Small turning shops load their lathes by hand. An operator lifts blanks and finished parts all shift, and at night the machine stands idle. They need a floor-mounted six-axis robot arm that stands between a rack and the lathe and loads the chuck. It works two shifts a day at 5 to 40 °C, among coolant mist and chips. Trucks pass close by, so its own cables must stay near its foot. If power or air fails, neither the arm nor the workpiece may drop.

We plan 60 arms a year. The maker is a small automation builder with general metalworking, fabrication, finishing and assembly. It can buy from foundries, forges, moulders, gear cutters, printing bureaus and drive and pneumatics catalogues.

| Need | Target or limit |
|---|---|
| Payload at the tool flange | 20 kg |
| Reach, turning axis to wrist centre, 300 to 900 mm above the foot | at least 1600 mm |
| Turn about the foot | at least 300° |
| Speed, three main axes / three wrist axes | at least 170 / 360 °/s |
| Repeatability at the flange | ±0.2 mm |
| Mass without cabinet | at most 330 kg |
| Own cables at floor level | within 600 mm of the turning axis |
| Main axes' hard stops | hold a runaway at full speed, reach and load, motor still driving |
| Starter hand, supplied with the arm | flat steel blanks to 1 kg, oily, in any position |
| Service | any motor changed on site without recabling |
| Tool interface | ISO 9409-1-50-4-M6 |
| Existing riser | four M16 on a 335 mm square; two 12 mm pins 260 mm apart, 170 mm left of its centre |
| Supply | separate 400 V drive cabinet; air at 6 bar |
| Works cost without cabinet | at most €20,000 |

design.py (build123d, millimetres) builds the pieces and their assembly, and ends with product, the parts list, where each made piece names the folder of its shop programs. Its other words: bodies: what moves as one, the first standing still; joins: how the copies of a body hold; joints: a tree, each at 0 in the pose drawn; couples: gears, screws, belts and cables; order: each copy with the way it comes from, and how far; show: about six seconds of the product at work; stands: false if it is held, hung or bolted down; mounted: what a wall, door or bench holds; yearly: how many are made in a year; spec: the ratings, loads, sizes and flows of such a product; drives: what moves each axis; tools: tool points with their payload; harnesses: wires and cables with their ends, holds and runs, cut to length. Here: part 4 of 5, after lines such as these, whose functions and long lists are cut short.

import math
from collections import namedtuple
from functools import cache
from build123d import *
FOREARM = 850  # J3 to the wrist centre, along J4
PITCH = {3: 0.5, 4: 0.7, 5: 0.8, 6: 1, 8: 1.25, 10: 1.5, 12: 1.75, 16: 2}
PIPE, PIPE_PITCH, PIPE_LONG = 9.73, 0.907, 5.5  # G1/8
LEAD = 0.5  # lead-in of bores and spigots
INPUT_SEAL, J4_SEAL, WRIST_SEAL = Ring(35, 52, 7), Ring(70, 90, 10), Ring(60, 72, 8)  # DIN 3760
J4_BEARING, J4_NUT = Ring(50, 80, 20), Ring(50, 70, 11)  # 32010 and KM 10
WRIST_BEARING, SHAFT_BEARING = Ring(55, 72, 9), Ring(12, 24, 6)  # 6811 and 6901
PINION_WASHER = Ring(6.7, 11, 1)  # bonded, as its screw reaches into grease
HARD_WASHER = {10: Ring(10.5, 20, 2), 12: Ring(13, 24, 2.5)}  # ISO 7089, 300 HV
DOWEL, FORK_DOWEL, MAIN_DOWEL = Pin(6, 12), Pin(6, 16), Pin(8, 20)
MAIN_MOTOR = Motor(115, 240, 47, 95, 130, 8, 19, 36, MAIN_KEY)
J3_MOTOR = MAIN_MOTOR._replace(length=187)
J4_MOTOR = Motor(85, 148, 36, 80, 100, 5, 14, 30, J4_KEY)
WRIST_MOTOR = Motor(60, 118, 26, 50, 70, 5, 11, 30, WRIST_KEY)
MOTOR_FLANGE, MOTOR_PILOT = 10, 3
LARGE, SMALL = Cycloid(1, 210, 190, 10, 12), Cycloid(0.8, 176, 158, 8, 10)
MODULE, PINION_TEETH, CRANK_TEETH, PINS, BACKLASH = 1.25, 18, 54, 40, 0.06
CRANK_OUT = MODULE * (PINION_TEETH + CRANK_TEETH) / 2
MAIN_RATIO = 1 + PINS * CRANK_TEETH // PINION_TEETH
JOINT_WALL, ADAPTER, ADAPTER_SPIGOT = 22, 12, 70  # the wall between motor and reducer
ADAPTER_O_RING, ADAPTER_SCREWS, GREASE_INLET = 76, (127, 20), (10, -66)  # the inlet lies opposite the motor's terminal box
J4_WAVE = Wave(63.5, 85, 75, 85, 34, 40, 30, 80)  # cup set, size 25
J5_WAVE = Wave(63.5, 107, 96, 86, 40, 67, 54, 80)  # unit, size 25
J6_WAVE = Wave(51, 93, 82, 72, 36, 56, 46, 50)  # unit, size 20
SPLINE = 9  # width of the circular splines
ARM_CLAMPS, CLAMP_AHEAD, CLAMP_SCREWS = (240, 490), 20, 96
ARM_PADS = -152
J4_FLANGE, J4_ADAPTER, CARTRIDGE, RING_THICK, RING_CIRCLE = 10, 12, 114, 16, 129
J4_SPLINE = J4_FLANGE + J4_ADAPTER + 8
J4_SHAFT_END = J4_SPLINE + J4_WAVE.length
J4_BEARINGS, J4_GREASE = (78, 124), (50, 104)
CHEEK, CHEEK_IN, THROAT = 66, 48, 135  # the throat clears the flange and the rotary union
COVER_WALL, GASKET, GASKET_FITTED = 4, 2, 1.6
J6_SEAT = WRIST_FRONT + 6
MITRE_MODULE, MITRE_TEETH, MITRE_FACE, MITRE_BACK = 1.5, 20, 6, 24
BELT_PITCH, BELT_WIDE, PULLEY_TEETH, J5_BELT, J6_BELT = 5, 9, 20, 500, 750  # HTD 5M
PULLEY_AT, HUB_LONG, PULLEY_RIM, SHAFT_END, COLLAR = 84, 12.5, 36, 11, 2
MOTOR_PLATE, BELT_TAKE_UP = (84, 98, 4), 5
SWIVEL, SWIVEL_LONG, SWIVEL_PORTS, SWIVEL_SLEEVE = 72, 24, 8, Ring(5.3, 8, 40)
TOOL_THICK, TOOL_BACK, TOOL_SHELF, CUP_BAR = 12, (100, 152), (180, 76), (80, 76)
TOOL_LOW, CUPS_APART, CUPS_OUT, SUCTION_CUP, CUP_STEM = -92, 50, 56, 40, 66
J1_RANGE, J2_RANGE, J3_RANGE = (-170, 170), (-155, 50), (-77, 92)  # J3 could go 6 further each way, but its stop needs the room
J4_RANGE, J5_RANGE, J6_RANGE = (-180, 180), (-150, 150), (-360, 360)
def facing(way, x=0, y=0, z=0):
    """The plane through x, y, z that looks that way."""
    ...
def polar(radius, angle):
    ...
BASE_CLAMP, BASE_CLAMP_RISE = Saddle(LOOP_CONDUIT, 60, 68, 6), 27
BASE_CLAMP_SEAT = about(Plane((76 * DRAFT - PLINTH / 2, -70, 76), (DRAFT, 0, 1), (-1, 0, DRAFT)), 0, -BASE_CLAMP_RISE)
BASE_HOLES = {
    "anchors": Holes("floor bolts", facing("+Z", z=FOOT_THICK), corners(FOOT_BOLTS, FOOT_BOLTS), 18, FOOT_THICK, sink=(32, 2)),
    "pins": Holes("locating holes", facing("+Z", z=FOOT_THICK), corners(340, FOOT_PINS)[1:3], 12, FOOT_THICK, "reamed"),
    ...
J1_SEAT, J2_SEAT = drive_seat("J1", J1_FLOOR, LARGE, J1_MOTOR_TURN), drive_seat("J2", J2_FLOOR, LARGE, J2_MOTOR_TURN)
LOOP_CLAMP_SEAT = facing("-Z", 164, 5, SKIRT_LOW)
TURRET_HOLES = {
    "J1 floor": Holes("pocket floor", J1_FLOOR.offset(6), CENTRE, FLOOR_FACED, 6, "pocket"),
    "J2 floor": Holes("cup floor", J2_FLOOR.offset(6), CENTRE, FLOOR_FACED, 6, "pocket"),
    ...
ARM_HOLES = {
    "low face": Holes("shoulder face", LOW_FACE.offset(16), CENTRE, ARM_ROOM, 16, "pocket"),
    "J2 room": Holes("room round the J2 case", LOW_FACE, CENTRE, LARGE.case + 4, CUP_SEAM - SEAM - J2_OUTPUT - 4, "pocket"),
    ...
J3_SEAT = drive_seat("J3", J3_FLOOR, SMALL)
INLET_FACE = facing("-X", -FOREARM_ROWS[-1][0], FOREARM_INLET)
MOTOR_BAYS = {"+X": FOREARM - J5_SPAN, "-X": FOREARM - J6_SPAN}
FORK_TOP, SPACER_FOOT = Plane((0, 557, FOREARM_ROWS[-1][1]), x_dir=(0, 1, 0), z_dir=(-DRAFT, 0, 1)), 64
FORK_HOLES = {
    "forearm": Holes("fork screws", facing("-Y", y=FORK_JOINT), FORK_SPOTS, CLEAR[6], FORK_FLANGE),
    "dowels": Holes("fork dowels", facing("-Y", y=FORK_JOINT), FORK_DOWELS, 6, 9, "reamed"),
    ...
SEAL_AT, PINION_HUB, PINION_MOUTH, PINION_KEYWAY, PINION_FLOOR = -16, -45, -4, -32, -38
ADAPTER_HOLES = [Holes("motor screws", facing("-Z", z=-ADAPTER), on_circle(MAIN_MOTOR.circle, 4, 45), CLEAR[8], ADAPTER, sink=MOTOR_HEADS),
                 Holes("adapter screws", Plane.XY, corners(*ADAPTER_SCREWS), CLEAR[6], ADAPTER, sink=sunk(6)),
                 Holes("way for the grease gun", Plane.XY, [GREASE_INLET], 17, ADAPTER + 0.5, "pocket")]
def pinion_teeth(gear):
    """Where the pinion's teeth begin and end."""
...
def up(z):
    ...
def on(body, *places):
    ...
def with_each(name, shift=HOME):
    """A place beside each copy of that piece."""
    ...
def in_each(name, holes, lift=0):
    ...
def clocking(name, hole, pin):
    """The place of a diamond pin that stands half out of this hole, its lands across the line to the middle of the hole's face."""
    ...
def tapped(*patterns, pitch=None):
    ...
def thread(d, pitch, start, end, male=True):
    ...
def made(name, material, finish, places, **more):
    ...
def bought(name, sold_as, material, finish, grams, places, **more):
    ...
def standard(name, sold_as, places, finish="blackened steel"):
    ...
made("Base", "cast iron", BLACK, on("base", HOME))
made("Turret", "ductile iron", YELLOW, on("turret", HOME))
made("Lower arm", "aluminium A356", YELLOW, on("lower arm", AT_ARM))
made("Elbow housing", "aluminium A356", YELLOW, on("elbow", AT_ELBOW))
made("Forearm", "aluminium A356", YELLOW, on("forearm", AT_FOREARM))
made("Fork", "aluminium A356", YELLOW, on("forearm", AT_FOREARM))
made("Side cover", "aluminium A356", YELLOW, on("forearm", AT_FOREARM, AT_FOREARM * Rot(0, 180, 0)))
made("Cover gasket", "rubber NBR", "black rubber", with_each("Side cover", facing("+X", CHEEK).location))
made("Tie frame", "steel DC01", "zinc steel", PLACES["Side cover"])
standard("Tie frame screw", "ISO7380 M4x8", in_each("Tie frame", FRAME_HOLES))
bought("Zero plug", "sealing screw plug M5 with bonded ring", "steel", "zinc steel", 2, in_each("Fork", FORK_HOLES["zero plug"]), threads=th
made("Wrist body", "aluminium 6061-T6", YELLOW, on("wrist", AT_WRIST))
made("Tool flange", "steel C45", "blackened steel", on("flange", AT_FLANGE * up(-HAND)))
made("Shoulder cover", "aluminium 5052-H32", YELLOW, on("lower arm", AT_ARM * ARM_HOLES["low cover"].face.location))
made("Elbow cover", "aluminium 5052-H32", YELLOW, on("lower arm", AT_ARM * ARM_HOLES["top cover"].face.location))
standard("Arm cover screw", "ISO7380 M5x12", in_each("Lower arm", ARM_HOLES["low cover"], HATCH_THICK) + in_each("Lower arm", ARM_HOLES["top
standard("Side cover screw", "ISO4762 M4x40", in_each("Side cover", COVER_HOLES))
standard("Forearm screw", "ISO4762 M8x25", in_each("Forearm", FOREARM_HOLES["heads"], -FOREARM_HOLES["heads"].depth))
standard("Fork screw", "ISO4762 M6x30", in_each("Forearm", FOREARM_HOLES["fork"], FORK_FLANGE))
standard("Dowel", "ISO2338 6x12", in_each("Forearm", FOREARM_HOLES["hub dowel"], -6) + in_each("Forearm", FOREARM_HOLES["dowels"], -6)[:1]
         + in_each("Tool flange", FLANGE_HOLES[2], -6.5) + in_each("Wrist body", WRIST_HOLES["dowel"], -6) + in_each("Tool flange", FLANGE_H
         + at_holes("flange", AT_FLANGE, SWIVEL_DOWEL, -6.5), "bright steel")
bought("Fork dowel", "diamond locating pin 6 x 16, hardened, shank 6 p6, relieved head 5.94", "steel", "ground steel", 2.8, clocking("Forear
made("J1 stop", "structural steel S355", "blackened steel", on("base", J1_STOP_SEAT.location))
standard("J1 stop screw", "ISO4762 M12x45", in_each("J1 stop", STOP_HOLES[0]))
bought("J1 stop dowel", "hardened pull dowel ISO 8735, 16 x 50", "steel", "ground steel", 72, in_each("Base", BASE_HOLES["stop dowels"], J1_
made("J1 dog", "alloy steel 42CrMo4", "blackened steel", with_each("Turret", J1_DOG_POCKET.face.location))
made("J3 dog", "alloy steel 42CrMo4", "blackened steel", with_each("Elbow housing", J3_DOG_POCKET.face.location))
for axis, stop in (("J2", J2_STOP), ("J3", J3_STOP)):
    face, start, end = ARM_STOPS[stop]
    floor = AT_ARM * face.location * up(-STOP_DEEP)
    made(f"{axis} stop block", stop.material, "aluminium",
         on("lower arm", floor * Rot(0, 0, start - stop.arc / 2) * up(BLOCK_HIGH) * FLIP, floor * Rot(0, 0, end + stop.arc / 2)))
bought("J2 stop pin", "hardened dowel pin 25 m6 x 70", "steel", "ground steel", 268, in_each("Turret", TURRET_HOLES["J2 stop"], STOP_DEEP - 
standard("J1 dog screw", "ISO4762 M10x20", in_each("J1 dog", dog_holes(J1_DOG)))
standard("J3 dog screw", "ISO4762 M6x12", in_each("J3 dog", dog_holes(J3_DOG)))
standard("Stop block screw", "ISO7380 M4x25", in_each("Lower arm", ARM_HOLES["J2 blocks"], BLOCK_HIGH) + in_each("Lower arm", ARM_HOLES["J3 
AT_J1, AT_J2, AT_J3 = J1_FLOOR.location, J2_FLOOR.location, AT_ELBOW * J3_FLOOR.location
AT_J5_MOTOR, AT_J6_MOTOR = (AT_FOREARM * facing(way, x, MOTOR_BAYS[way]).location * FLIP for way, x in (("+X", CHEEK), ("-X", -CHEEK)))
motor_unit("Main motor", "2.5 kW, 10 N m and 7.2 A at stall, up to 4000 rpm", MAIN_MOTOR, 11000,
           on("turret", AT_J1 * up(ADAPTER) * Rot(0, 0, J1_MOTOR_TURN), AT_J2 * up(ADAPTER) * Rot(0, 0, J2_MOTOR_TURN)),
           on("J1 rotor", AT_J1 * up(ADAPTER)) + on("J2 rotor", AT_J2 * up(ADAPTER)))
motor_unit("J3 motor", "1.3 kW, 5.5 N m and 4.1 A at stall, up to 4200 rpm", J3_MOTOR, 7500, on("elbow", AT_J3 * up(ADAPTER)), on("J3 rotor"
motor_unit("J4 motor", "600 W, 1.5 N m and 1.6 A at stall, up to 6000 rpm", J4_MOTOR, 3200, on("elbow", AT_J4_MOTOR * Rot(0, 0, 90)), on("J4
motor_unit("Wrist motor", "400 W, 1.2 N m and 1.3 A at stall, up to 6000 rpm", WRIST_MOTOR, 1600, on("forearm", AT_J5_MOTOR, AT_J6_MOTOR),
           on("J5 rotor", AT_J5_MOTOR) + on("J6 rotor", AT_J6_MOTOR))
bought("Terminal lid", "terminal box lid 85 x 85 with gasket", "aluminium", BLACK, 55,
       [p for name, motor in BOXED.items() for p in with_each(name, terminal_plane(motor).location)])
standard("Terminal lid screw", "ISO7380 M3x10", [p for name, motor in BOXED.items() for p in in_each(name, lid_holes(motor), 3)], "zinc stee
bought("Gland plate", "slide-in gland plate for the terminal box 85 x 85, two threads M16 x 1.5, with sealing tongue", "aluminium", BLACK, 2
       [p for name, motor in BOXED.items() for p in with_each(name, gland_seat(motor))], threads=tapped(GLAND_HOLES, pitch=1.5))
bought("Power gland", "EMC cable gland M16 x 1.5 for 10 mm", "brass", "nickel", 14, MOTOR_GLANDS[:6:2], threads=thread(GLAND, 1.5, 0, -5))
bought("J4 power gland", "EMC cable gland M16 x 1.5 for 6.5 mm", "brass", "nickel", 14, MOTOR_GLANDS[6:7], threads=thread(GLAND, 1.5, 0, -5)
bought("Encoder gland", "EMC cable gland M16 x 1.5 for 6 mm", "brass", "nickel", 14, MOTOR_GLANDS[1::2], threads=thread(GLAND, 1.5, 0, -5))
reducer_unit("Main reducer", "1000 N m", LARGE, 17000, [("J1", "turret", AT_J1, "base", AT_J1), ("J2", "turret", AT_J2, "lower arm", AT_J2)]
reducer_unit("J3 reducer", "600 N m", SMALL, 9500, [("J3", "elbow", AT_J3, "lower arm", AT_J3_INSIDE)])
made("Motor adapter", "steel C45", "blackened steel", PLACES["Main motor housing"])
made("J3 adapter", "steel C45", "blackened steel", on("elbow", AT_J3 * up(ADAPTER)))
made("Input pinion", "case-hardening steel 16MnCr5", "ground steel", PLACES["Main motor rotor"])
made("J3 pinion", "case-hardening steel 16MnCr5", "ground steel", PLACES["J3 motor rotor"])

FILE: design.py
bought("Input seal", "rotary shaft seal 35 x 52 x 7, type A, nbr", "rubber NBR", "black rubber", 18,
       with_each("Motor adapter", up(SEAL_AT + INPUT_SEAL.width) * FLIP) + with_each("J3 adapter", up(SEAL_AT + INPUT_SEAL.width) * FLIP))
bought("Pinion key", "parallel key DIN6885 A 6 x 6 x 22, steel C45", "steel C45", "bright steel", 6,
       with_each("Main motor rotor", rotor_key(MAIN_MOTOR)) + with_each("J3 motor rotor", rotor_key(J3_MOTOR)))
standard("Adapter O-ring", f"ORING {ADAPTER_O_RING}x2", with_each("Motor adapter", up(0.8 - ADAPTER)) + with_each("J3 adapter", up(0.8 - ADAPTER)), "black rubber")
bought("Pinion washer", "bonded washer 6.7 x 11 x 1, steel with nbr lip", "steel", "zinc steel", 0.4,
       with_each("Input pinion", up(pinion_teeth(LARGE)[0]) * FLIP) + with_each("J3 pinion", up(pinion_teeth(SMALL)[0]) * FLIP))
standard("Pinion screw", "ISO4762 M6x100", with_each("Pinion washer", up(PINION_WASHER.width))[:2])
standard("J3 pinion screw", "ISO4762 M6x80", with_each("Pinion washer", up(PINION_WASHER.width))[2:])
standard("Case screw", "ISO4762 M10x35", in_each("Turret", J1_SEAT["case"]) + in_each("Turret", J2_SEAT["case"]))
standard("J3 case screw", "ISO4762 M8x35", in_each("Elbow housing", J3_SEAT["case"]))
# Nine screws of 55 kN (J3: 38 kN) press 180 MPa (175) under these washers, and hold twice the peak torque by friction.
bought("Carrier washer", "hardened washer 13 x 24 x 2.5, 300 HV", "steel", "zinc steel", 6.3,
       in_each("Base", BASE_HOLES["carrier"]) + in_each("Lower arm", ARM_HOLES["J2 carrier"]))
bought("J3 carrier washer", "hardened washer 10.5 x 20 x 2, 300 HV", "steel", "zinc steel", 3.6, in_each("Lower arm", ARM_HOLES["J3 carrier"]))
standard("Carrier screw", "ISO4762 M12x40", with_each("Carrier washer", up(HARD_WASHER[12].width)))
standard("J3 carrier screw", "ISO4762 M10x40", with_each("J3 carrier washer", up(HARD_WASHER[10].width)))
DRIVE_SEATS = [("Turret", J1_SEAT), ("Turret", J2_SEAT), ("Elbow housing", J3_SEAT)]
standard("Motor screw", "ISO4762 M8x12", in_each("Motor adapter", ADAPTER_HOLES[0]) + in_each("J3 adapter", ADAPTER_HOLES[0]))
standard("Adapter screw", "ISO4762 M6x16", in_each("Motor adapter", ADAPTER_HOLES[1]) + in_each("J3 adapter", ADAPTER_HOLES[1]))
DOWELLED = [("Base", BASE_HOLES["dowel"]), ("Lower arm", ARM_HOLES["J2 dowel"]), ("Lower arm", ARM_HOLES["J3 dowel"]), *((name, seat["dowel"]) for name, seat in DRIVE_SEATS)]
bought("Main dowel", "diamond locating pin 8 x 20, hardened, shank 8 p6, relieved head 7.94", "steel", "ground steel", 6.3,
       [p for name, hole in DOWELLED for p in clocking(name, hole, MAIN_DOWEL)])
bought("Grease nipple", "grease nipple DIN 71412 A, M6 x 1", "steel", "zinc steel", 3, [p for name, seat in DRIVE_SEATS for p in in_each(name, seat["grease"])],
       threads=thread(6, PITCH[6], 0, -5.5))
bought("Grease plug", "sealing screw plug M8 with bonded ring", "steel", "zinc steel", 5,
       in_each("Base", BASE_HOLES["grease"]) + in_each("Lower arm", ARM_HOLES["J2 grease"]) + in_each("Lower arm", ARM_HOLES["J3 grease"]),
       threads=thread(8, PITCH[8], 0, -8))

# ---- J4
J4_SET, TAPER = "strain wave reducer, short cup set with keyed bore 14, size 25, 80 to 1, 63 N m", "taper roller bearing 32010, 50 x 80 x 20"
TAPER_PLACES = AT_J4 * up(J4_BEARINGS[0] + J4_BEARING.width) * FLIP, AT_J4 * up(J4_BEARINGS[1])
made("J4 adapter", "aluminium 6061-T6", "aluminium", on("elbow", AT_J4))
made("Spline ring", "aluminium 6061-T6", "aluminium", on("elbow", AT_J4))
bought("J4 input seal", "rotary shaft seal 25 x 40 x 7, type A, fkm", "rubber FKM", "black rubber", 11, on("elbow", AT_J4 * up(J4_INPUT_SEAL_AT)))
made("J4 cartridge", "steel C45", "zinc steel", on("elbow", AT_J4))
made("J4 shaft", "alloy steel 42CrMo4", "bright steel", on("forearm", AT_J4), threads=thread(J4_NUT.bore, 1.5, J4_SHAFT_END, J4_THREAD_END))
bought("J4 circular spline", J4_SET, "cast iron", "grey steel", 200, on("elbow", AT_J4 * up(J4_SPLINE)))
bought("J4 flexspline", J4_SET, "alloy steel", "bright steel", 90, on("forearm", AT_J4 * up(J4_SPLINE)))
bought("J4 wave generator", J4_SET, "bearing steel", "ground steel", 150, on("J4 rotor", AT_J4 * up(J4_SPLINE)))
bought("J4 bearing outer ring", TAPER, "bearing steel 100Cr6", "ground steel", 130, on("elbow", *TAPER_PLACES))
bought("J4 bearing inner ring", TAPER, "bearing steel 100Cr6", "ground steel", 240, on("forearm", *TAPER_PLACES))
bought("J4 bearing nut", "self-locking bearing nut M50 x 1.5", "steel", "blackened steel", 140, on("forearm", AT_J4 * up(J4_BEARINGS[0]) * FLIP),
       threads=thread(J4_NUT.bore, 1.5, 0, J4_NUT.width, male=False))
bought("J4 seal", "rotary shaft seal 70 x 90 x 10, type A, nbr", "rubber NBR", "black rubber", 50, on("elbow", AT_J4 * up(J4_SEAL_AT + J4_SEAL.width) * FLIP))
bought("J4 key", "parallel key DIN6885 A 5 x 5 x 14, steel C45", "steel C45", "bright steel", 3, with_each("J4 motor rotor", rotor_key(J4_MOTOR)))
bought("J4 end washer", "washer 5.3 x 20 x 1.5", "steel", "zinc steel", 3, with_each("J4 wave generator", up(J4_HUB_END)))
standard("J4 end screw", "ISO4762 M5x12", with_each("J4 end washer", up(1.5)))
standard("Circular spline screw", "ISO4762 M4x16", in_each("Spline ring", SPLINE_RING_HOLES[0], SPLINE))
standard("Spline ring screw", "ISO4762 M4x12", in_each("Spline ring", SPLINE_RING_HOLES[1]))
standard("Flexspline screw", "ISO4762 M5x16", in_each("J4 shaft", J4_SHAFT_HOLES[2], 6))
standard("Cartridge screw", "ISO4762 M6x20", in_each("J4 cartridge", CARTRIDGE_HOLES[0]))
standard("J4 motor screw", "ISO4762 M5x16", in_each("J4 adapter", J4_ADAPTER_HOLES[0]))
standard("J4 adapter screw", "ISO4762 M6x30", in_each("J4 adapter", J4_ADAPTER_HOLES[1]))

# ---- J5 and J6
RIGHT, LEFT = AT_WRIST * facing("+X").location, AT_WRIST * facing("-X").location
AT_J5_UNIT, AT_J6_UNIT, AT_J6_SHAFT = LEFT * up(-J5_INPUT), AT_WRIST * up(J6_SEAT), AT_WRIST * Rot(0, 0, 180 / MITRE_TEETH)


def wave_unit(name, rating, wave, grams, frame, fixed, output, generator):
    sold_as = f"strain wave reducer, unit with crossed roller bearing, {rating}"
    bought(f"{name} reducer housing", sold_as, "alloy steel", "grey steel", 0.6 * grams, on(fixed, frame))
    bought(f"{name} reducer output", sold_as, "bearing steel", "ground steel", 0.26 * grams, on(output, frame), threads=tapped(output_holes(wave)))
    bought(f"{name} flexspline", sold_as, "alloy steel", "bright steel", 0.04 * grams, on(output, frame))
    bought(f"{name} wave generator", sold_as, "bearing steel", "ground steel", 0.1 * grams, on(f"{name} input", generator))


wave_unit("J5", "size 25, 80 to 1, 63 N m", J5_WAVE, 1450, AT_J5_UNIT, "forearm", "wrist", RIGHT * up(J5_INPUT) * FLIP)
wave_unit("J6", "size 20, 50 to 1, 25 N m", J6_WAVE, 950, AT_J6_UNIT, "wrist", "flange", AT_J6_SHAFT * up(J6_SEAT))
made("Trunnion", "steel C45", "blackened steel", on("wrist", LEFT))
made("J5 cap", "aluminium 6061-T6", "aluminium", on("forearm", RIGHT))
made("J6 bearing housing", "aluminium 6061-T6", "aluminium", on("wrist", AT_WRIST))
made("J5 shaft", "steel C45", "bright steel", on("J5 input", RIGHT * up(CHEEK + COLLAR)))
made("Cross shaft", "steel C45", "bright steel", on("J6 cross shaft", LEFT * up(BEARING_AT)))
made("J6 shaft", "steel C45", "bright steel", on("J6 input", AT_J6_SHAFT * up(BEARING_AT)))
for shaft in ("J5", "Cross", "J6"):
    made(f"{shaft} spacer", "steel C45", "bright steel", with_each(f"{shaft} shaft", up(SHAFT_BEARING.width)))
made("Pulley", "aluminium 6061-T6", "aluminium", on("J5 input", RIGHT * up(PULLEY_AT)) + on("J6 cross shaft", LEFT * up(PULLEY_AT))
     + with_each("Wrist motor rotor", FLIP * up(PULLEY_AT - CHEEK)))
made("Pulley washer", "stainless steel 304", "stainless steel", with_each("Pulley", up(HUB_LONG)))
made("Motor plate", "mild steel S235", "zinc steel", with_each("Wrist motor housing", FLIP))
made("Bearing retainer", "mild steel S235", "zinc steel", on("forearm", LEFT * up(CHEEK)))
SHAFTS = {"J5 shaft": (J5_JOURNAL, "forearm"), "Cross shaft": (CROSS_JOURNAL, "wrist"), "J6 shaft": (J6_JOURNAL, "wrist")}
SHAFT_BALLS = "sealed ball bearing 6901-2RS, 12 x 24 x 6"
bought("Shaft bearing inner ring", SHAFT_BALLS, "bearing steel 100Cr6", "ground steel", 4,
       [p for name, (journal, _) in SHAFTS.items() for z in (0, journal - SHAFT_BEARING.width) for p in with_each(name, up(z))])
bought("Shaft bearing outer ring", SHAFT_BALLS, "bearing steel 100Cr6", "ground steel", 7,
       [(body, PLACES[name][0][1] * up(z)) for name, (journal, body) in SHAFTS.items() for z in (0, journal - SHAFT_BEARING.width)])
bought("Shaft seal", "rotary shaft seal 15 x 21 x 3, single lip, nbr", "rubber NBR", "black rubber", 1.3,
       [(body, side * up(PULLEY_AT - SHAFT_BEARING.width - LEAD) * FLIP) for body, side in (("forearm", RIGHT), ("wrist", LEFT))])
bought("Wrist grease plug", "sealing screw plug M6 with bonded ring", "steel", "zinc steel", 3,
       in_each("J4 cartridge", CARTRIDGE_HOLES[3]) + in_each("J5 cap", J5_GREASE) + [p for plugs, _ in WRIST_GREASE for p in in_each("Wrist body", plugs)],
       threads=thread(6, PITCH[6], 0, -6))
WRIST_BALLS, AT_WRIST_BEARING = "ball bearing 6811-2RS, 55 x 72 x 9", LEFT * up(CHEEK - WRIST_BEARING.width)
bought("Wrist bearing inner ring", WRIST_BALLS, "bearing steel 100Cr6", "ground steel", 30, on("wrist", AT_WRIST_BEARING))
bought("Wrist bearing outer ring", WRIST_BALLS, "bearing steel 100Cr6", "ground steel", 53, on("forearm", AT_WRIST_BEARING))
bought("Wrist seal", "rotary shaft seal 60 x 72 x 8, type A, nbr", "rubber NBR", "black rubber", 20, on("forearm", LEFT * up(CHEEK_IN + LEAD)))
bought("Mitre gear", "mitre bevel gear, module 1.5, 20 teeth, hardened, bore 11 with keyway", "alloy steel", "blackened steel", 40,
       on("J6 cross shaft", LEFT) + on("J6 input", AT_J6_SHAFT))
bought("Mitre shim", "shim ring DIN988 11 x 17 x 0.5", "steel", "bright steel", 0.5, on("J6 input", AT_J6_SHAFT * up(MITRE_BACK)))
bought("Wrist key", "parallel key DIN6885 A 4 x 4 x 8, steel C45", "steel C45", "bright steel", 1,
       [p for name, (journal, _) in SHAFTS.items() for at in shaft_keys(journal) for p in with_each(name, at)]
       + with_each("Wrist motor rotor", rotor_key(WRIST_MOTOR)))
bought("End washer", "washer 4.3 x 15 x 1", "steel", "zinc steel", 1.3, [p for name in SHAFTS for p in with_each(name, up(-COLLAR - HUB_LONG) * FLIP)]
       + with_each("J6 wave generator", up(HUB_LONG)))
standard("End screw", "ISO7380 M4x10", with_each("End washer", up(1)))
standard("Pulley screw", "ISO7380 M4x10", with_each("Pulley washer", up(PULLEY_WASHER.width)))
BELT_LEVEL = PULLEY_AT + PULLEY_FLANGE + 0.5
bought("J5 belt", f"timing belt round-tooth 5 mm, 9 wide, endless, {J5_BELT} long", "rubber", "black rubber", 17,
       on("forearm", AT_FOREARM * facing("+X", BELT_LEVEL, MOTOR_BAYS["+X"]).location), flexible=True)
bought("J6 belt", f"timing belt round-tooth 5 mm, 9 wide, endless, {J6_BELT} long", "rubber", "black rubber", 25,
       on("forearm", AT_FOREARM * facing("-X", -BELT_LEVEL, FOREARM).location), flexible=True)
standard("J5 unit screw", "ISO4762 M5x25", in_each("J5 cap", J5_CAP_HOLES))
standard("J5 output screw", "ISO4762 M6x65", in_each("Wrist body", WRIST_HOLES["J5"]))
standard("Trunnion screw", "ISO4762 M4x40", in_each("Trunnion", TRUNNION_HOLES))
standard("Retainer screw", "ISO4762 M4x10", in_each("Fork", FORK_HOLES["retainer"], RETAINER.width))
standard("J6 unit screw", "ISO4762 M5x25", in_each("J6 bearing housing", J6_HOUSING_HOLES._replace(spots=J6_SPOTS[:1] + J6_SPOTS[2:]), SPLINE))
standard("Flange screw", "ISO4762 M4x16", in_each("Tool flange", FLANGE_HOLES[0]))
standard("Wrist motor screw", "ISO4762 M5x12", in_each("Motor plate", flange_holes(WRIST_MOTOR), MOTOR_PLATE[2] - MOTOR_FLANGE))
standard("Motor plate screw", "ISO4762 M5x16", in_each("Fork", FORK_HOLES["J5 plate"], MOTOR_PLATE[2]) + in_each("Fork", FORK_HOLES["J6 plate"], MOTOR_PLATE[2]))

# ---- Vacuum tool
made("Tool back", "aluminium 6061-T6", "aluminium", on("flange", AT_TOOL))
made("Tool shelf", "aluminium 6061-T6", "aluminium", on("flange", AT_TOOL * facing("-Y", y=TOOL_LOW).location))
made("Cup bar", "aluminium 6061-T6", "aluminium", on("flange", AT_TOOL * facing("+Y", y=TOOL_TOP).location))
standard("Tool screw", "ISO4762 M6x45", in_each("Tool back", TOOL_BACK_HOLES[0]))
standard("Tool edge screw", "ISO4762 M6x25", in_each("Tool shelf", EDGE_HOLES) + in_each("Cup bar", EDGE_HOLES))
SUCKER = "flat suction cup 40, ribbed for oily sheet, holds at least 15 N sideways on oiled steel at -60 kPa, on a stem M12 with hose port"
bought("Cup stem", SUCKER, "brass", "nickel", 70, [(body, at * Rot(0, 0, turn)) for (body, at), turn in zip(in_each("Cup bar", CUP_HOLES), (90, -90))],
       threads=thread(12, PITCH[12], 0, -TOOL_THICK))
FEED_THROUGH = "rotary union for a flange ISO 9409-1-50, two passages M5 for vacuum"
bought("Rotary union", FEED_THROUGH, "aluminium", "aluminium", 220, on("flange", AT_FLANGE), threads=tapped(SWIVEL_OUT))
bought("Union ring", FEED_THROUGH, "aluminium", "black paint", 75, on("wrist", AT_FLANGE), threads=tapped(SWIVEL_IN))
bought("Union sleeve", "spacer sleeve 5.3 x 8 x 40", "steel", "zinc steel", 9, in_each("Union ring", SWIVEL_SCREW, -SWIVEL_SCREW.depth - SWIVEL_SLEEVE.width))
standard("Union screw", "ISO4762 M5x70", in_each("Union ring", SWIVEL_SCREW))
bought("Hose elbow", "swivel push-in elbow M5 for hose 6", "brass", "nickel", 6,
       [(body, at * Rot(0, 0, turn)) for (body, at), turn in zip(in_each("Union ring", SWIVEL_IN) + in_each("Rotary union", SWIVEL_OUT), (-40, -20, 0, 180))],
       threads=thread(5, PITCH[5], 0, -FITTING_THREAD))
bought("Suction cup", SUCKER, "rubber NBR", "black rubber", 8, PLACES["Cup stem"])

# ---- Boxes, connectors and conduit fittings
made("Junction tray", "mild steel S235", BLACK, on("turret", HOME))
made("Junction cover", "steel DC01", BLACK, on("turret", HOME))
made("Junction floor", "mild steel S235", BLACK, on("turret", Pos(0, JUNCTION_MIDDLE[0], JUNCTION_LOW + TRAY) * FLIP))
made("Junction roof", "mild steel S235", BLACK, on("turret", Pos(0, JUNCTION_MIDDLE[0], JUNCTION_LOW + TRAY + JUNCTION.long)))
made("Junction gasket", "rubber NBR", "black rubber", on("turret", JUNCTION_LIPS.face.location))
made("Connector tray", "mild steel S235", BLACK, on("base", HOME))
made("Conduit end", "mild steel S235", BLACK, on("base", CONDUIT_END.location))
made("Battery end", "mild steel S235", BLACK, on("base", BATTERY_END.location))
made("Connector gasket", "rubber NBR", "black rubber", on("base", CONNECTOR_LIPS.face.location))
made("Connector cover", "mild steel S235", BLACK, with_each("Connector gasket", up(GASKET_FITTED)))
AT_BOARD = BATTERY_END.location * BATTERY_END_HOLES[1].face.location
made("Battery board", "FR4", "green plastic", on("base", AT_BOARD * up(STANDOFF)))
# Toothed washers bond the castings and the covers to the earthed trays.
bought("Tray washer", "toothed contact washer 6.4 x 12 x 1.5, which cuts through paint", "steel", "zinc steel", 0.9,
       in_each("Connector tray", CONNECTOR_FIXING) + in_each("Junction tray", JUNCTION_FIXING))
standard("Tray screw", "ISO4762 M6x16", with_each("Tray washer", up(TRAY_WASHER.width)))
bought("Earth washer", "toothed contact washer 4.3 x 9 x 1.5, which cuts through paint", "steel", "zinc steel", 0.5,
       in_each("Junction tray", JUNCTION_EARTH) + in_each("Junction cover", JUNCTION_COVER_HOLES) + in_each("Connector tray", CONNECTOR_LIPS, GASKET_FITTED + HATCH_THICK))
standard("Earth screw", "ISO7380 M4x6", with_each("Earth washer", up(EARTH_WASHER.width + RING_LUG))[:1], "zinc steel")
standard("Box cover screw", "ISO7380 M4x10", with_each("Earth washer", up(EARTH_WASHER.width))[1:])
bought("Earth bar", "earth terminal bar, 8 ways", "brass", "brass", 55, with_each("Connector tray", EARTH_BAR_THREADS.face.location))
for name, size, seat in zip(("Power", "Signal"), (POWER_CLAMP, SIGNAL_CLAMP), SCREEN_THREADS):
    bought(f"{name} screen clamp", f"EMC screen clamp {size.eye} on a foot, with hinged cap", "aluminium", "zinc steel", 45, with_each("Connector tray", seat.face.location))
bought("Arm screen clamp", f"EMC screen clamp {ARM_SCREEN_CLAMP.eye} on a foot, with hinged cap", "aluminium", "zinc steel", 45,
       with_each("Junction tray", ARM_SCREEN_THREADS.face.location))
made("Plug panel", "steel DC01", "zinc steel", on("turret", HOME))
# These washers also keep their screws' tips off the turret, which lies behind the tray.
bought("Bonding washer", "serrated contact washer 4.3 x 8 x 0.8", "steel", "zinc steel", 0.2,
       in_each("Junction tray", ARM_SCREEN_THREADS, 4) + in_each("Plug panel", PANEL_HOLES[0]))
standard("Bonding screw", "ISO4762 M4x8", [p for seat in (*SCREEN_THREADS, EARTH_BAR_THREADS) for p in in_each("Connector tray", seat, 4)]
         + with_each("Bonding washer", up(BONDING_WASHER.width))[:2], "zinc steel")
standard("Plug panel screw", "ISO7380 M4x6", with_each("Bonding washer", up(BONDING_WASHER.width))[2:], "zinc steel")
bought("Cable entry", "slit rubber grommet for four cables, for a window 96 x 22 in sheet 4", "rubber", "black rubber", 18, with_each("Junction tray", JUNCTION_WINDOWS[0].face.location))
bought("Standoff", "hexagon standoff M3 x 8, male and female", "brass", "nickel", 2, in_each("Battery end", BATTERY_END_HOLES[1]),
       threads=thread(3, PITCH[3], 0, -4) + thread(3, PITCH[3], STANDOFF, STANDOFF - 6, male=False))
standard("Board screw", "ISO7380 M3x6", with_each("Standoff", up(STANDOFF + BOARD[2])))
# The two cells are changed from outside, one after the other, so that the encoders keep their count.
bought("Battery", "lithium back-up battery 3.6 V 2.6 Ah in a panel holder M20 with sealed screw cap and leads", "ABS", "black plastic", 32,
       in_each("Battery end", BATTERY_END_HOLES[0]), threads=thread(20, 1.5, 0, -10))
bought("Battery nut", "lock nut M20 x 1.5", "brass", "nickel", 5, with_each("Battery", up(-TRAY) * FLIP), threads=thread(20, 1.5, 0, 3.5, male=False))
bought("Air inlet", "push-in bulkhead union 6, M14 x 1", "brass", "nickel", 28, in_each("Conduit end", CONDUIT_END_HOLES[2]) + in_each("Plug panel", PANEL_HOLES[1]),
       threads=thread(14, 1, 0, -16))
bought("Air inlet nut", "lock nut M14 x 1", "brass", "nickel", 3, [(body, at * up(-wall) * FLIP) for (body, at), wall in zip(PLACES["Air inlet"], (TRAY, PANEL_THICK))],
       threads=thread(14, 1, 0, 3.5, male=False))
bought("Power inlet", "heavy-duty panel connector, size 24 B, with leading earth and six modules: 9 poles 690 V 40 A, 16 poles 400 V 16 A, 12 poles 250 V 10 A",
       "aluminium", "grey paint", 290, on("base", INLETS[POWER_INLET].location))
bought("Cabinet inlet", "heavy-duty panel connector for signals, size 10 B, 42 poles, 250 V 10 A", "aluminium", "grey paint", 130, on("base", INLETS[SIGNAL_INLET].location))

standard("Inlet screw", "ISO4762 M4x10", [p for seat in INLET_THREADS for p in in_each("Connector tray", seat, 4)])
bought("Conduit flange", "hollow flange M40 x 1.5 for a conduit elbow, with gasket", "aluminium", "black paint", 28,
       with_each("Conduit end", CONDUIT_END_HOLES[0].face.location) + on("turret", JUNCTION_RIGHT.location, JUNCTION_LEFT.location) + with_each("Forearm", INLET_FACE.location),
       threads=thread(40, 1.5, 8, THICK_BEND.start))
SWIVELLED = [(body, at * Rot(0, 0, turn)) for (body, at), turn in zip(PLACES["Conduit flange"], (180, -36, 180, 180))]
for name, bend, grams, places in (("Loop elbow", LOOP_BEND, 105, SWIVELLED[:2]), ("Conduit elbow", THICK_BEND, 85, SWIVELLED[2:])):
    bought(name, f"divisible elbow for conduit {bend.bore}, with swivel nut M40 x 1.5", "PA6", "black plastic", grams, places, threads=thread(40, 1.5, 9, bend.start, male=False))
standard("Conduit flange screw", "ISO4762 M4x10", [(body, at * Pos(*s, 4)) for body, at in PLACES["Conduit flange"] for s in FLANGE_SPOTS])
bought("Thin elbow", "elbow M25 x 1.5 for conduit 21", "PA6", "black plastic", 20,
       [(body, at * Rot(0, 0, 130)) for body, at in in_each("Junction floor", JUNCTION_FLOOR_HOLES[0])], threads=thread(25, 1.5, 0, -TRAY - 4))
bought("Base clamp", "conduit clamp 48 on a foot, with hinged cap", "PA6", "black plastic", 50, on("base", BASE_CLAMP_SEAT.location))
standard("Base clamp screw", "ISO4762 M6x16", in_each("Base", BASE_HOLES["clamp"], BASE_CLAMP.screw))
bought("Turret clamp", "block clamp for conduit 48, with hinged cap", "PA6", "black plastic", 100, on("turret", LOOP_CLAMP_SEAT.location))
standard("Turret clamp screw", "ISO4762 M6x16", in_each("Turret", TURRET_HOLES["clamp"], 6))
bought("Conduit clamp", "twin conduit clamp, 42 and 21, with hinged cap", "PA6", "black plastic", 85,
       on("lower arm", *[AT_ARM * facing("-X", ARM_PADS, CLAMP_AHEAD, z).location for z in ARM_CLAMPS]))
standard("Clamp screw", "ISO4762 M6x20", in_each("Lower arm", ARM_HOLES["clamps"], 8))
bought("Conduit clip", "conduit clip 21", "PA6", "black plastic", 8,
       in_each("Junction tray", JUNCTION_CLIP) + [(body, at * Rot(0, 0, 20)) for body, at in in_each("Fork", FORK_HOLES["clip"])])
standard("Clip screw", "ISO7380 M4x8", with_each("Conduit clip", up(3)))

# ---- Valves on the elbow
AT_VALVE_BOX = AT_ELBOW * Pos(*VALVE_BOX_AT)
VALVE_PLACES = [AT_ELBOW * Pos(VALVE_AT[0], BRACKET_BACK - (k + 0.5) * VALVE[1], VALVE_AT[1]) for k in range(3)]
SOLENOID = "solenoid valve 2/2, normally closed, balanced poppet that shuts against pressure or vacuum at either port, G1/8, 24 V 2 W"
FILTER, PIPE_STUD = "in-line vacuum filter with nipple G1/8 and push-in 6", thread(PIPE, PIPE_PITCH, 0, -PIPE_LONG)
made("Valve bracket", "mild steel S235", BLACK, on("elbow", AT_ELBOW))
standard("Bracket screw", "ISO4762 M6x16", in_each("Valve bracket", BRACKET_HOLES[0]))
BALL_HOLDER = "ball holder with a socket for conduit 42, a thread M40 x 1.5 and a stay for conduit 21"
bought("Conduit holder", BALL_HOLDER, "PA6", "black plastic", 30, on("elbow", AT_ELBOW * HOLDER_SEAT.location), threads=tapped(HOLDER_THREADS))
bought("Holder ball", BALL_HOLDER, "PA6", "black plastic", 80, with_each("Conduit holder", up(HOLDER_HIGH) * Rot(0, 108, 0)),
       threads=thread(40, 1.5, BALL_LONG / 2, 0, male=False))
Y_BRANCH = "divisible Y-branch for conduit 42, with a swivel stud M40 x 1.5 and a slit seal for four cables"
bought("Conduit branch", Y_BRANCH, "PA6", "black plastic", 65, PLACES["Holder ball"], threads=thread(40, 1.5, BALL_LONG / 2, BALL_LONG / 2 - BRANCH_STUD))
bought("Branch seal", Y_BRANCH, "rubber NBR", "black rubber", 5, with_each("Conduit branch", BRANCH_PORT.location))
bought("Conduit stay", BALL_HOLDER, "PA6", "black plastic", 6, on("elbow", AT_ELBOW * Pos(HOLDER_SEAT.origin) * up(HOLDER_HIGH)))
bought("Conduit spacer", "twin conduit spacer, 42 and 21, with hinged caps and an insert M4", "PA6", "dark grey plastic", 35,
       on("elbow", AT_ELBOW * SPACER_AT.location), threads=tapped(SPACER_THREAD))
made("Spacer angle", "mild steel S235", BLACK, on("elbow", AT_ELBOW * ANGLE_AT.location))
standard("Angle screw", "ISO7380 M4x10", [p for holes in ANGLE_HOLES for p in in_each("Spacer angle", holes)])
bought("Forearm clamp", "twin conduit clamp on a foot, 42 and 21, with hinged caps", "PA6", "black plastic", 55, on("forearm", AT_FOREARM * FORK_TOP.location * Pos(0, 25)))
standard("Holder screw", "ISO7380 M4x12", in_each("Conduit holder", HOLDER_THREADS, BRACKET))
standard("Forearm clamp screw", "ISO4762 M4x12", in_each("Fork", FORK_HOLES["clamp"], 5))
bought("Terminal strip", "terminal strip, 8 poles, with two fixing ears", "PA6", "white plastic", 20, on("elbow", AT_VALVE_BOX * Pos(*STRIP_AT, 3)))
standard("Strip screw", "ISO7380 M3x10", in_each("Valve bracket", BRACKET_HOLES[4], 5))
made("Air manifold", "aluminium 6061-T6", "aluminium", on("elbow", AT_VALVE_BOX * MANIFOLD_SEAT.location))
MANIFOLD_BACKS = [(body, at * FLIP) for holes in MANIFOLD_HOLES[:2] for body, at in in_each("Air manifold", holes, -TOOL_THICK)]
bought("Hose fitting", "straight push-in fitting M5 for hose 6", "brass", "nickel", 5, MANIFOLD_BACKS[:3] + in_each("Air manifold", MANIFOLD_HOLES[0]),
       threads=thread(5, PITCH[5], 0, -FITTING_THREAD))
bought("Manifold plug", "sealing screw plug M5 with bonded ring", "steel", "zinc steel", 2, in_each("Air manifold", MANIFOLD_HOLES[3]), threads=thread(5, PITCH[5], 0, -5))
bought("Vacuum switch", "vacuum switch M5, two leads, 24 V, closes at -60 kPa", "PBT-GF30", "black plastic", 6, in_each("Air manifold", MANIFOLD_HOLES[5]),
       threads=thread(5, PITCH[5], 0, -FITTING_THREAD))
standard("Manifold screw", "ISO7380 M4x10", [(body, at * up(3)) for body, at in MANIFOLD_BACKS[3:]])
bought("Valve box", "junction box 150 x 110, with gasket, drilled to order", "ABS", "#c9ccc6 plastic", 180, on("elbow", AT_VALVE_BOX), threads=tapped(VALVE_LID_HOLES))
bought("Valve box lid", "lid for junction box 150 x 110", "ABS", "#c9ccc6 plastic", 75, on("elbow", AT_VALVE_BOX * up(VALVE_BOX[2] - VALVE_LID)))
standard("Valve box screw", "ISO7380 M4x8", in_each("Valve bracket", BRACKET_HOLES[3], 3))
standard("Valve lid screw", "ISO4762 M4x20", in_each("Valve box", VALVE_LID_HOLES, VALVE_LID - 6), "zinc steel")
bought("Coil cable gland", "cable gland M20 x 1.5 for 8 mm", "PA6", "#dcdcd0 plastic", 9, in_each("Valve box", BOX_PORTS[0]), threads=thread(20, 1.5, 0, -BOX_GLAND_THREAD))
bought("Conduit gland", "conduit fitting M25 x 1.5 for conduit 21", "PA6", "black plastic", 12,
       in_each("Valve box", BOX_PORTS[1]) + in_each("Valve box", BOX_PORTS[2]), threads=thread(25, 1.5, 0, -BOX_GLAND_THREAD))
bought("Coil gland nut", "gland lock nut M20 x 1.5", "brass", "nickel", 5, with_each("Coil cable gland", up(-3) * FLIP), threads=thread(20, 1.5, 0, 3.5, male=False))
bought("Conduit gland nut", "gland lock nut M25 x 1.5", "brass", "nickel", 8, with_each("Conduit gland", up(-3) * FLIP) + with_each("Thin elbow", up(-TRAY) * FLIP),
       threads=thread(25, 1.5, 0, 3.5, male=False))
bought("Valve", SOLENOID, "aluminium", "aluminium", 55, on("elbow", *VALVE_PLACES), threads=tapped(*VALVE_PORTS, pitch=PIPE_PITCH))
bought("Valve fitting", "straight push-in fitting G1/8 for hose 6", "brass", "nickel", 8, in_each("Valve", VALVE_PORTS[0])[:2], threads=PIPE_STUD)
bought("Valve elbow", "swivel push-in elbow G1/8 for hose 8", "brass", "nickel", 18, in_each("Valve", VALVE_PORTS[1]), threads=PIPE_STUD)
bought("Valve coil", SOLENOID, "PA6-GF30", "dark grey plastic", 45, PLACES["Valve"])
standard("Valve screw", "ISO4762 M4x50", in_each("Valve bracket", BRACKET_HOLES[2], 3 * VALVE[1]))
bought("Ejector", "vacuum ejector with silencer and non-return valve, stud and vacuum port G1/8", "aluminium", "#b9b9b4 plastic", 80,
       in_each("Valve", VALVE_PORTS[0])[2:], threads=PIPE_STUD + tapped(EJECTOR_PORT, pitch=PIPE_PITCH))
bought("Vacuum filter", FILTER, "PA6", "#e6e0c4 plastic", 45, with_each("Ejector", Pos(EJECTOR_PORT.face.origin)), threads=[PIPE_STUD[0] | {"to": (PIPE_LONG, 0, 0)}])
bought("Filter bowl", FILTER, "PC", "#77775f plastic", 15, PLACES["Vacuum filter"])
# Union and fork hang in their hoses.
bought("Hose union", "push-in hose union 8", "brass", "nickel", 22, on("elbow", AT_ELBOW * facing("+X", 92, -97, 278).location))
bought("Hose fork", "push-in Y hose fitting 8", "brass", "nickel", 24, on("elbow", AT_ELBOW * Pos(74, -75, 318) * Rot(0, 58, 0)))


# ======== Joints, gearing and drives
def named(name, first=1, last=None):
    """The copies of a piece, or those from first to last."""
    return [f"{name}-{k}" for k in range(first, (last or len(PLACES[name])) + 1)]


def point(frame, x=0, y=0, z=0):
    return [round(v, 4) for v in (frame * Pos(x, y, z)).position]


def way(frame, x=0, y=0, z=0):
    return [round(v, 8) for v in (frame * Pos(x, y, z)).position - frame.position]


def frame_of(copy):
    name, _, number = copy.rpartition("-")
    return PLACES[name][int(number) - 1][1]


def hinge(moves, fixed, frame, name=None, limits=None):
    return {"name": name or moves, "type": "hinge", "on": fixed, "moves": moves, "at": point(frame), "axis": way(frame, z=1),
            **({"range": limits} if limits else {})}


def geared(follows, drive, ratio, wheel, driver, **more):
    return {"follows": follows, "drive": drive, "ratio": ratio, "between": [wheel, driver], **more}


BODIES = {}
for piece, spots in PLACES.items():
    for copy, (body, _) in zip(named(piece), spots):
        BODIES.setdefault(body, []).append(copy)

JOINTS = [hinge("turret", "base", frame_of("Main reducer main bearing-2"), "J1", J1_RANGE),
          hinge("lower arm", "turret", frame_of("Main reducer main bearing-4"), "J2", J2_RANGE),
          hinge("elbow", "lower arm", frame_of("J3 reducer main bearing-2"), "J3", J3_RANGE),
          hinge("forearm", "elbow", TAPER_PLACES[1], "J4", J4_RANGE),
          hinge("wrist", "forearm", RIGHT, "J5", J5_RANGE),
          hinge("flange", "wrist", AT_WRIST * up(J6_OUTPUT), "J6", J6_RANGE),
          hinge("J4 rotor", "elbow", AT_J4 * up(J4_FLANGE)),
          hinge("J5 input", "forearm", frame_of("J5 shaft-1")), hinge("J5 rotor", "forearm", AT_J5_MOTOR * FLIP),
          hinge("J6 input", "wrist", frame_of("J6 shaft-1")), hinge("J6 cross shaft", "wrist", frame_of("Cross shaft-1")),
          hinge("J6 rotor", "forearm", AT_J6_MOTOR * FLIP)]
COUPLES = [geared("J4 rotor", "J4", -J4_WAVE.ratio, "J4 wave generator-1", "J4 flexspline-1", unit=True),
           geared("J5 input", "J5", -J5_WAVE.ratio, "J5 wave generator-1", "J5 flexspline-1", unit=True),
           geared("J6 input", "J6", -J6_WAVE.ratio, "J6 wave generator-1", "J6 flexspline-1", unit=True),
           geared("J6 cross shaft", "J6 input", -1, "Mitre gear-1", "Mitre gear-2"),
           {"follows": "J5 rotor", "drive": "J5 input", "between": ["Pulley-3", "Pulley-1"], "belt": "J5 belt-1"},
           # The cross shaft also turns with J5, by which the controller moves this rotor one turn for each of J5
           {"follows": "J6 rotor", "drive": "J6 cross shaft", "between": ["Pulley-4", "Pulley-2"], "belt": "J6 belt-1"}]

# The pinion turns three crank gears on the carrier; their eccentrics swing two discs round the case's pins.
# sense is 1 where the joint turns the carrier, and -1 where it turns the case.
for axis, unit, n, pinion, case, carrier, sense in (("J1", "Main reducer", 0, "Input pinion-1", "turret", "base", -1),
                                                    ("J2", "Main reducer", 1, "Input pinion-2", "turret", "lower arm", 1),
                                                    ("J3", "J3 reducer", 0, "J3 pinion-1", "elbow", "lower arm", -1)):
    cranks, discs = named(f"{unit} crank gear", 3 * n + 1, 3 * n + 3), named(f"{unit} disc", 2 * n + 1, 2 * n + 2)
    reach = CRANK_OUT * (SMALL if axis == "J3" else LARGE).size
    for k, crank in enumerate(cranks, 1):
        JOINTS.append(hinge(f"{axis} crank {k}", carrier, frame_of(crank) * up(-50)))
        COUPLES.append(geared(f"{axis} crank {k}", axis, -PINS, crank, f"{unit} carrier-{n + 1}", unit=True) if sense > 0
                       else geared(f"{axis} crank {k}", f"{axis} disc 1", -1, crank, discs[0], unit=True))
    for k, disc in enumerate(discs, 1):
        JOINTS.append(hinge(f"{axis} disc {k}", f"{axis} crank 1", frame_of(disc) * Pos(*polar(reach, 90 + 180 * k))))
        COUPLES.append(geared(f"{axis} disc {k}", f"{axis} crank 1", -1, disc, cranks[0], unit=True) if sense > 0
                       else geared(f"{axis} disc {k}", axis, -PINS, disc, f"{unit} case-{n + 1}", unit=True))
    JOINTS.append(hinge(f"{axis} rotor", case, frame_of(pinion)))
    COUPLES.append(geared(f"{axis} rotor", axis, MAIN_RATIO * sense, pinion, cranks[0], planet=True))

DRIVES = [{"joint": joint, "by": [f"{motor} stator-{k}", f"{motor} rotor-{k}"], "rated": rated, "peak": peak, "speed": speed, "brake": True}
          for joint, motor, k, rated, peak, speed in (("J1", "Main motor", 1, 1000, 2500, 197), ("J2", "Main motor", 2, 1000, 2500, 190),
                                                      ("J3", "J3 motor", 1, 560, 1400, 208), ("J4", "J4 motor", 1, 63, 137, 410),
                                                      ("J5", "Wrist motor", 1, 63, 137, 410), ("J6", "Wrist motor", 2, 25, 56, 620))]
DRIVES[-1]["with"] = "J5"

SEATS = ["J5 cap-1"] * 2 + ["Trunnion-1"] * 2 + ["J6 bearing housing-1"] * 2
JOINS = [*[[ring, seat, "press"] for ring, seat in zip(named("Shaft bearing outer ring"), SEATS)],
         *[[ring, "J4 cartridge-1", "press"] for ring in named("J4 bearing outer ring") + ["J4 seal-1"]],
         *[[ring, "J4 shaft-1", "press"] for ring in named("J4 bearing inner ring")],
         *[[seal, seat, "press"] for seal, seat in zip(named("Input seal"), named("Motor adapter") + ["J3 adapter-1"])],
         # A dowel is m6 in H7, a light drive fit, and is shut in between two blind holes
         *[[pin, seat, "press"] for pin, seat in zip(named("Dowel"), ["J4 shaft-1", "Forearm-1", "Tool flange-1", "Wrist body-1", "Tool flange-1", "Rotary union-1"])],
         ["Fork dowel-1", "Forearm-1", "press"],
         *[[pin, f"{link}-1", "press"] for pin, (link, _) in zip(named("Main dowel"), DOWELLED)],
         *[[pin, "Base-1", "press"] for pin in named("J1 stop dowel")], ["J2 stop pin-1", "Turret-1", "press"],
         ["Wrist bearing inner ring-1", "Trunnion-1", "press"], ["Wrist seal-1", "Fork-1", "press"],
         ["J4 input seal-1", "J4 adapter-1", "press"], ["Shaft seal-1", "J5 cap-1", "press"], ["Shaft seal-2", "Trunnion-1", "press"],
         *[[cup, stem, "press"] for cup, stem in zip(named("Suction cup"), named("Cup stem"))],
         *[[plate, "Junction tray-1", "weld"] for plate in ("Junction floor-1", "Junction roof-1")],
         *[[plate, "Connector tray-1", "weld"] for plate in ("Conduit end-1", "Battery end-1")]]


# ======== Order of assembly
def steps(frame, travel, *puts):
    """One step for each copy or list of copies. They come along the frame's z: from above if travel is positive."""
    return [{"put": [put] if isinstance(put, str) else put, "from": way(frame, z=math.copysign(1, travel)), "travel": abs(travel)} for put in puts]


def group(name, first, *more):
    return {"group": name, "steps": [{"put": [first] if isinstance(first, str) else first}, *(step for some in more for step in some)]}


def motor_parts(name, k=1):
    return [f"{name} {part}-{k}" for part in ("housing", "stator", "brake", "encoder", "cap", "rotor")]


def reducer_group(axis, name, k):
    parts = [copy for part, count in (("case", 1), ("carrier", 1), ("main bearing", 2), ("seal", 1), ("crank gear", 3), ("disc", 2))
             for copy in named(f"{name} {part}", count * (k - 1) + 1, count * k)]
    frame = frame_of(parts[0])
    return group(f"{axis} reducer", parts, steps(frame, 20, f"{name} case O-ring-{k}"), steps(frame, -20, f"{name} carrier O-ring-{k}"))


def keyed(*keys):
    return [step for key in keys for step in steps(frame_of(key), 12, key)]


def bearing(name, k):
    return [f"{name} inner ring-{k}", f"{name} outer ring-{k}"]


def main_drive(axis, frame, motor, k, adapter, pinion, screw):
    """Motor, pinion and adapter are put together on the bench, and go in as one."""
    n = int(axis[1])
    return [group(f"{axis} adapter", adapter, steps(frame, 30, f"Input seal-{n}"), steps(frame, -20, f"Adapter O-ring-{n}")),
            group(f"{axis} motor", motor_parts(motor, k), keyed(f"Pinion key-{n}"),
                  steps(frame, -150, pinion, f"Pinion washer-{n}", screw, f"@{axis} adapter", named("Motor screw", 4 * n - 3, 4 * n))),
            *steps(frame, 260, f"Grease nipple-{n}", f"@{axis} motor", named("Adapter screw", 4 * n - 3, 4 * n))]


def shaft_group(name, frame, housing, k, wheel, seals=(), shims=()):
    """A wrist shaft in its two bearings, with the gear or wave generator on its inner end."""
    return group(name, housing, steps(frame, 30, *seals, bearing("Shaft bearing", 2 * k)),
                 steps(frame, -100, name.replace("shaft", "spacer-1"), bearing("Shaft bearing", 2 * k - 1), f"{name}-1", *shims),
                 keyed(*named("Wrist key", 2 * k - 1, 2 * k)), steps(frame, -40, wheel, f"End washer-{k}", f"End screw-{k}"))


def belt_drive(axis, k, side):
    pulleys = [k, k + 2]
    return [group(f"{axis} motor", motor_parts("Wrist motor", k), keyed(f"Wrist key-{6 + k}"),
                  steps(side, 40, f"Motor plate-{k}", named("Wrist motor screw", 4 * k - 3, 4 * k))),
            *steps(side, 170, f"@{axis} motor"),
            *steps(side, 40, named("Motor plate screw", 4 * k - 3, 4 * k), [f"Pulley-{n}" for n in pulleys], f"{axis} belt-1",
                   [f"Pulley washer-{n}" for n in pulleys], [f"Pulley screw-{n}" for n in pulleys])]


def each(travel, *copies):
    """Each of these along its own axis."""
    return [step for copy in copies for step in steps(frame_of(copy), travel, copy)]


def into_box(aside, *puts):
    """Down into the connector box, aside under its lip, and then to its battery end."""
    return [{"put": put, "path": [way(AT_BOARD, z=60), [0, aside, 0], [0, 0, CONNECTOR.deep]]} for put in puts]


def flange_steps(k):
    return steps(frame_of(f"Conduit flange-{k}"), 40, f"Conduit flange-{k}", named("Conduit flange screw", 4 * k - 3, 4 * k))


def gland_steps(axis):
    """Plate and glands are threaded on to the motor's cables on the bench, and go in with them."""
    plate = f"Gland plate-{axis}"
    return [group(f"J{axis} glands", plate, each(12, GLANDS[axis, "power"], GLANDS[axis, "encoder"])), *steps(frame_of(f"Terminal lid-{axis}"), 35, f"@J{axis} glands")]


GLANDS = {(axis, name): gland for name, glands in (("power", named("Power gland") + named("J4 power gland")), ("encoder", named("Encoder gland")))
          for axis, gland in enumerate(glands, 1)}
BEHIND, ELBOWS = facing("-Y").location, named("Loop elbow") + named("Conduit elbow")
# Every screw goes in with medium thread locker. The carriers' faces round their screws, and the flanges of J4 and of the wrist, get liquid gasket,
# as do the joint of forearm and fork and the J5 unit's seat, which shut the wrist motors' bay.
# Each reducer is greased before its plugs go in. The steps don't list these
ORDER = [
    reducer_group("J1", "Main reducer", 1),
    group("base", "Base-1", steps(HOME, 120, "Main dowel-1", "@J1 reducer"), steps(HOME, -60, named("Carrier washer", 1, 9), named("Carrier screw", 1, 9)),
          each(20, "Grease plug-1")),
    {"put": ["@base"]},
    group("turret", "Turret-1", each(60, "J1 dog-1", *named("J1 dog screw"), "J2 stop pin-1", *named("Main dowel", 4, 5), "Turret clamp-1", *named("Turret clamp screw"))),
    *steps(HOME, 120, "@turret", named("Case screw", 1, 12)), *steps(BEHIND, 70, "J1 stop-1", named("J1 stop dowel"), named("J1 stop screw")),
    *main_drive("J1", AT_J1, "Main motor", 1, "Motor adapter-1", "Input pinion-1", "Pinion screw-1"),
    reducer_group("J2", "Main reducer", 2), *steps(AT_J2, -150, "@J2 reducer"), *steps(AT_J2, 130, named("Case screw", 13)),
    *main_drive("J2", AT_J2, "Main motor", 2, "Motor adapter-2", "Input pinion-2", "Pinion screw-2"),
    group("lower arm", "Lower arm-1", steps(AT_J2, 60, named("Main dowel", 2, 3), named("J2 stop block") + named("J3 stop block"), named("Stop block screw"))),
    *steps(AT_J2, -160, "@lower arm", named("Carrier washer", 10), named("Carrier screw", 10), "Grease plug-2", "Shoulder cover-1", named("Arm cover screw", 1, 6)),
    reducer_group("J3", "J3 reducer", 1), *steps(AT_J3, 80, "@J3 reducer"),
    *steps(AT_J3, -150, named("J3 carrier washer"), named("J3 carrier screw"), "Grease plug-3", "Elbow cover-1", named("Arm cover screw", 7)),
    group("elbow", "Elbow housing-1", each(40, "J3 dog-1", *named("J3 dog screw"), "Main dowel-6")), *steps(AT_J3, 100, "@elbow", named("J3 case screw")),
    *main_drive("J3", AT_J3, "J3 motor", 1, "J3 adapter-1", "J3 pinion-1", "J3 pinion screw-1"),

    # The circular spline goes over the round flexspline on the bench; the wave generator comes last, turned as it is pushed in.
    group("J4 spline", "Spline ring-1", steps(AT_J4, 30, "J4 circular spline-1", named("Circular spline screw"))),
    group("J4 cartridge", "J4 cartridge-1", steps(AT_J4, -90, bearing("J4 bearing", 1)), steps(AT_J4, 130, bearing("J4 bearing", 2), "J4 seal-1", "J4 shaft-1", "Dowel-1"),
          steps(AT_J4, -70, "J4 bearing nut-1", "J4 flexspline-1", named("Flexspline screw"), "@J4 spline", named("Spline ring screw"))),
    *steps(AT_J4, 150, "@J4 cartridge", named("Cartridge screw")),
    group("J4 adapter", "J4 adapter-1", steps(AT_J4, 30, "J4 input seal-1")),
    group("J4 drive", motor_parts("J4 motor"), keyed("J4 key-1"),
          steps(AT_J4, 50, "@J4 adapter", named("J4 motor screw"), "J4 wave generator-1", "J4 end washer-1", "J4 end screw-1")),
    *steps(AT_J4, -200, "@J4 drive", named("J4 adapter screw")), *each(40, *named("Wrist grease plug", 1, 2)),
    *steps(AT_J4, 280, "Forearm-1", named("Forearm screw"), ["Dowel-2", "Fork dowel-1"]), *flange_steps(4),

    shaft_group("J5 shaft", RIGHT, "J5 cap-1", 1, "J5 wave generator-1", seals=["Shaft seal-1"]),
    shaft_group("Cross shaft", LEFT, "Trunnion-1", 2, "Mitre gear-1", seals=["Shaft seal-2"]),
    shaft_group("J6 shaft", AT_WRIST, "J6 bearing housing-1", 3, "Mitre gear-2", shims=["Mitre shim-1"]),
    group("fork", "Fork-1", steps(AT_J4, -160, named("Tie frame"), named("Tie frame screw"))), *steps(AT_J4, 40, "@fork", named("Fork screw")),
    *steps(RIGHT, 70, ["J5 reducer housing-1", "J5 reducer output-1", "J5 flexspline-1"], "@J5 shaft", named("J5 unit screw")),
    # The wrist's dowels are pressed into the bare body and flange on the bench, so that no press force goes through a reducer's bearing.
    group("wrist body", "Wrist body-1", steps(RIGHT, 20, "Dowel-4")),
    group("tool flange", "Tool flange-1", steps(AT_WRIST, -20, "Dowel-5"), steps(AT_WRIST, 20, "Dowel-3")),
    {"put": ["@wrist body"], "path": [way(LEFT, z=8), way(AT_WRIST, z=140)]},
    *steps(LEFT, 130, named("J5 output screw")),
    *steps(AT_WRIST, 70, "@J6 shaft", "J6 wave generator-1", "End washer-4", "End screw-4", ["J6 reducer housing-1", "J6 reducer output-1", "J6 flexspline-1"],
           named("J6 unit screw"), "@tool flange", named("Flange screw")),
    *steps(LEFT, 80, "Wrist seal-1", "@Cross shaft", named("Trunnion screw"), bearing("Wrist bearing", 1), "Bearing retainer-1", named("Retainer screw")),
    *each(30, *named("Wrist grease plug", 3), "Zero plug-1"),

    *steps(AT_TOOL, 90, "Union sleeve-1", ["Rotary union-1", "Union ring-1"], "Union screw-1", "Dowel-6", "Tool back-1", named("Tool screw")),
    *each(40, *named("Hose elbow"), "Tool shelf-1", "Cup bar-1", *named("Tool edge screw")),
    *steps(frame_of("Cup bar-1"), 30, *[[f"Cup stem-{k}", f"Suction cup-{k}"] for k in (1, 2)]),
    group("connector box", "Connector tray-1", each(20, "Conduit end-1", "Battery end-1"), each(60, *named("Battery"), "Air inlet-1", "Air inlet nut-1"),
          into_box(-30, named("Battery nut")), into_box(30, named("Standoff"), ["Battery board-1"], named("Board screw")), flange_steps(1)),
    group("junction box", "Junction tray-1", each(20, "Junction floor-1", "Junction roof-1", "Thin elbow-1", "Conduit gland nut-3", "Cable entry-1", "Earth washer-1", "Earth screw-1")),
    *steps(BEHIND, 50, "@connector box", "@junction box", named("Tray washer"), named("Tray screw"), ["Power inlet-1", "Cabinet inlet-1"], named("Inlet screw")),
    *steps(HOME, 100, ["Power screen clamp-1", "Signal screen clamp-1", "Earth bar-1"], named("Bonding screw", 1, 6)), *flange_steps(2), *flange_steps(3),
    group("plug panel", "Plug panel-1", each(30, "Air inlet-2", "Air inlet nut-2")),
    *steps(BEHIND, 100, "@plug panel", "Arm screen clamp-1", named("Bonding washer"), named("Plug panel screw"), named("Bonding screw", 7)),
    *each(40, "Base clamp-1", *named("Base clamp screw"), *named("Conduit clamp"), *named("Clamp screw"), *named("Conduit clip"), *named("Clip screw"),
          "Forearm clamp-1", *named("Forearm clamp screw")),
    group("valves", "Valve bracket-1", steps(AT_ELBOW, 10, ["Conduit holder-1", "Holder ball-1", "Conduit stay-1"]),
          steps(AT_ELBOW, -30, named("Holder screw"), "Spacer angle-1", named("Angle screw", 2)),
          steps(frame_of("Angle screw-1"), -20, "Conduit spacer-1"), each(20, "Angle screw-1"),
          steps(AT_J4, -60, *[[f"Valve-{k}", f"Valve coil-{k}"] for k in (1, 2, 3)], named("Valve screw")),
          each(20, *named("Valve fitting"), *named("Valve elbow"), "Ejector-1"), steps(LEFT, 20, ["Vacuum filter-1", "Filter bowl-1"])),
    *steps(AT_ELBOW, 20, "@valves", named("Bracket screw")), *steps(frame_of("Holder ball-1"), 13, ["Conduit branch-1", "Branch seal-1"]),
    *steps(AT_ELBOW, 90, "Valve box-1", named("Valve box screw"), "Terminal strip-1", named("Strip screw")),
    group("manifold", "Air manifold-1", each(12, "Manifold plug-1", "Vacuum switch-1", *named("Hose fitting", 4))), *steps(AT_ELBOW, 90, "@manifold"),
    *each(12, *named("Manifold screw"), *named("Hose fitting", 1, 3), "Coil cable gland-1", *named("Conduit gland"), "Coil gland nut-1", *named("Conduit gland nut", 1, 2)),
    *each(30, "Hose union-1", "Hose fork-1", *ELBOWS),
    *[step for axis in range(1, 5) for step in gland_steps(axis)],
    *belt_drive("J5", 1, RIGHT), *belt_drive("J6", 2, LEFT),  # once their cables are tied in the empty bay
    *steps(BEHIND, 100, "Junction gasket-1", "Junction cover-1", named("Earth washer", 2, 5), named("Box cover screw", 1, 4)),
    *steps(HOME, 30, "Connector gasket-1", "Connector cover-1", named("Earth washer", 6), named("Box cover screw", 5)),
    *[step for k in range(1, 5) for step in steps(frame_of(f"Terminal lid-{k}"), 15, f"Terminal lid-{k}", named("Terminal lid screw", 4 * k - 3, 4 * k))],
    *steps(AT_ELBOW, 30, "Valve box lid-1", named("Valve lid screw")),
    *steps(RIGHT, 60, "Cover gasket-1", "Side cover-1", named("Side cover screw", 1, 8)), *steps(LEFT, 60, "Cover gasket-2", "Side cover-2", named("Side cover screw", 9))]


# ======== Wiring
# The drives, their fuses, the 24 V supply and the two-channel stop chain that cuts them stand in the cabinet, which is left out. From its two inlets:
#   400 V from each drive: U, V, W and PE of that motor's power cable. J1 and J2 draw 7.2 A and 19 A at peak, J3 4.1 and 11 A, on 1.5 mm2 and
#     contacts of 20 A or more; J4 draws 1.6 A, J5 and J6 1.3 A, and 2.5 A at peak, on 0.34 mm2;
#   24 V, 0.7 A from each drive's brake output: the other two cores of the power cable;
#   5 V, 0.15 A and data from each drive's encoder input: two twisted pairs of that motor's encoder cable;
#   3.6 V, under 1 mA from the battery board: the encoder cable's third pair;
#   24 V, 0.1 A from three outputs for the valves, and an input for the vacuum switch: the valve cable, which runs with the hose for air at 6 bar;
#   earth: from the power inlet's leading contact to a bar, and from there to each motor and to the junction box.
# The loop round J1 is a harness of its own, which is unplugged at the junction box's panel. In it the motors' cores are fine-stranded single wires
# in a tinned copper braid, which is earthed in a clamp in the connector box, as the encoder cables' screens are.
# From the panel a screened cable goes on to each socket of each motor. Its screen is earthed all round in the junction box's clamp (J3 to J6)
# and in the motor's EMC gland (J1 to J4). The screens pass the panel on pin 7 of each pair, which the lists leave out
AMPS = {1: 7.2, 2: 7.2, 3: 4.1, 4: 1.6, 5: 1.3, 6: 1.3}
POWER_CORES = [("U", "brown"), ("V", "black"), ("W", "grey"), ("PE", "green-yellow"), ("BRAKE+", "red"), ("BRAKE-", "blue")]
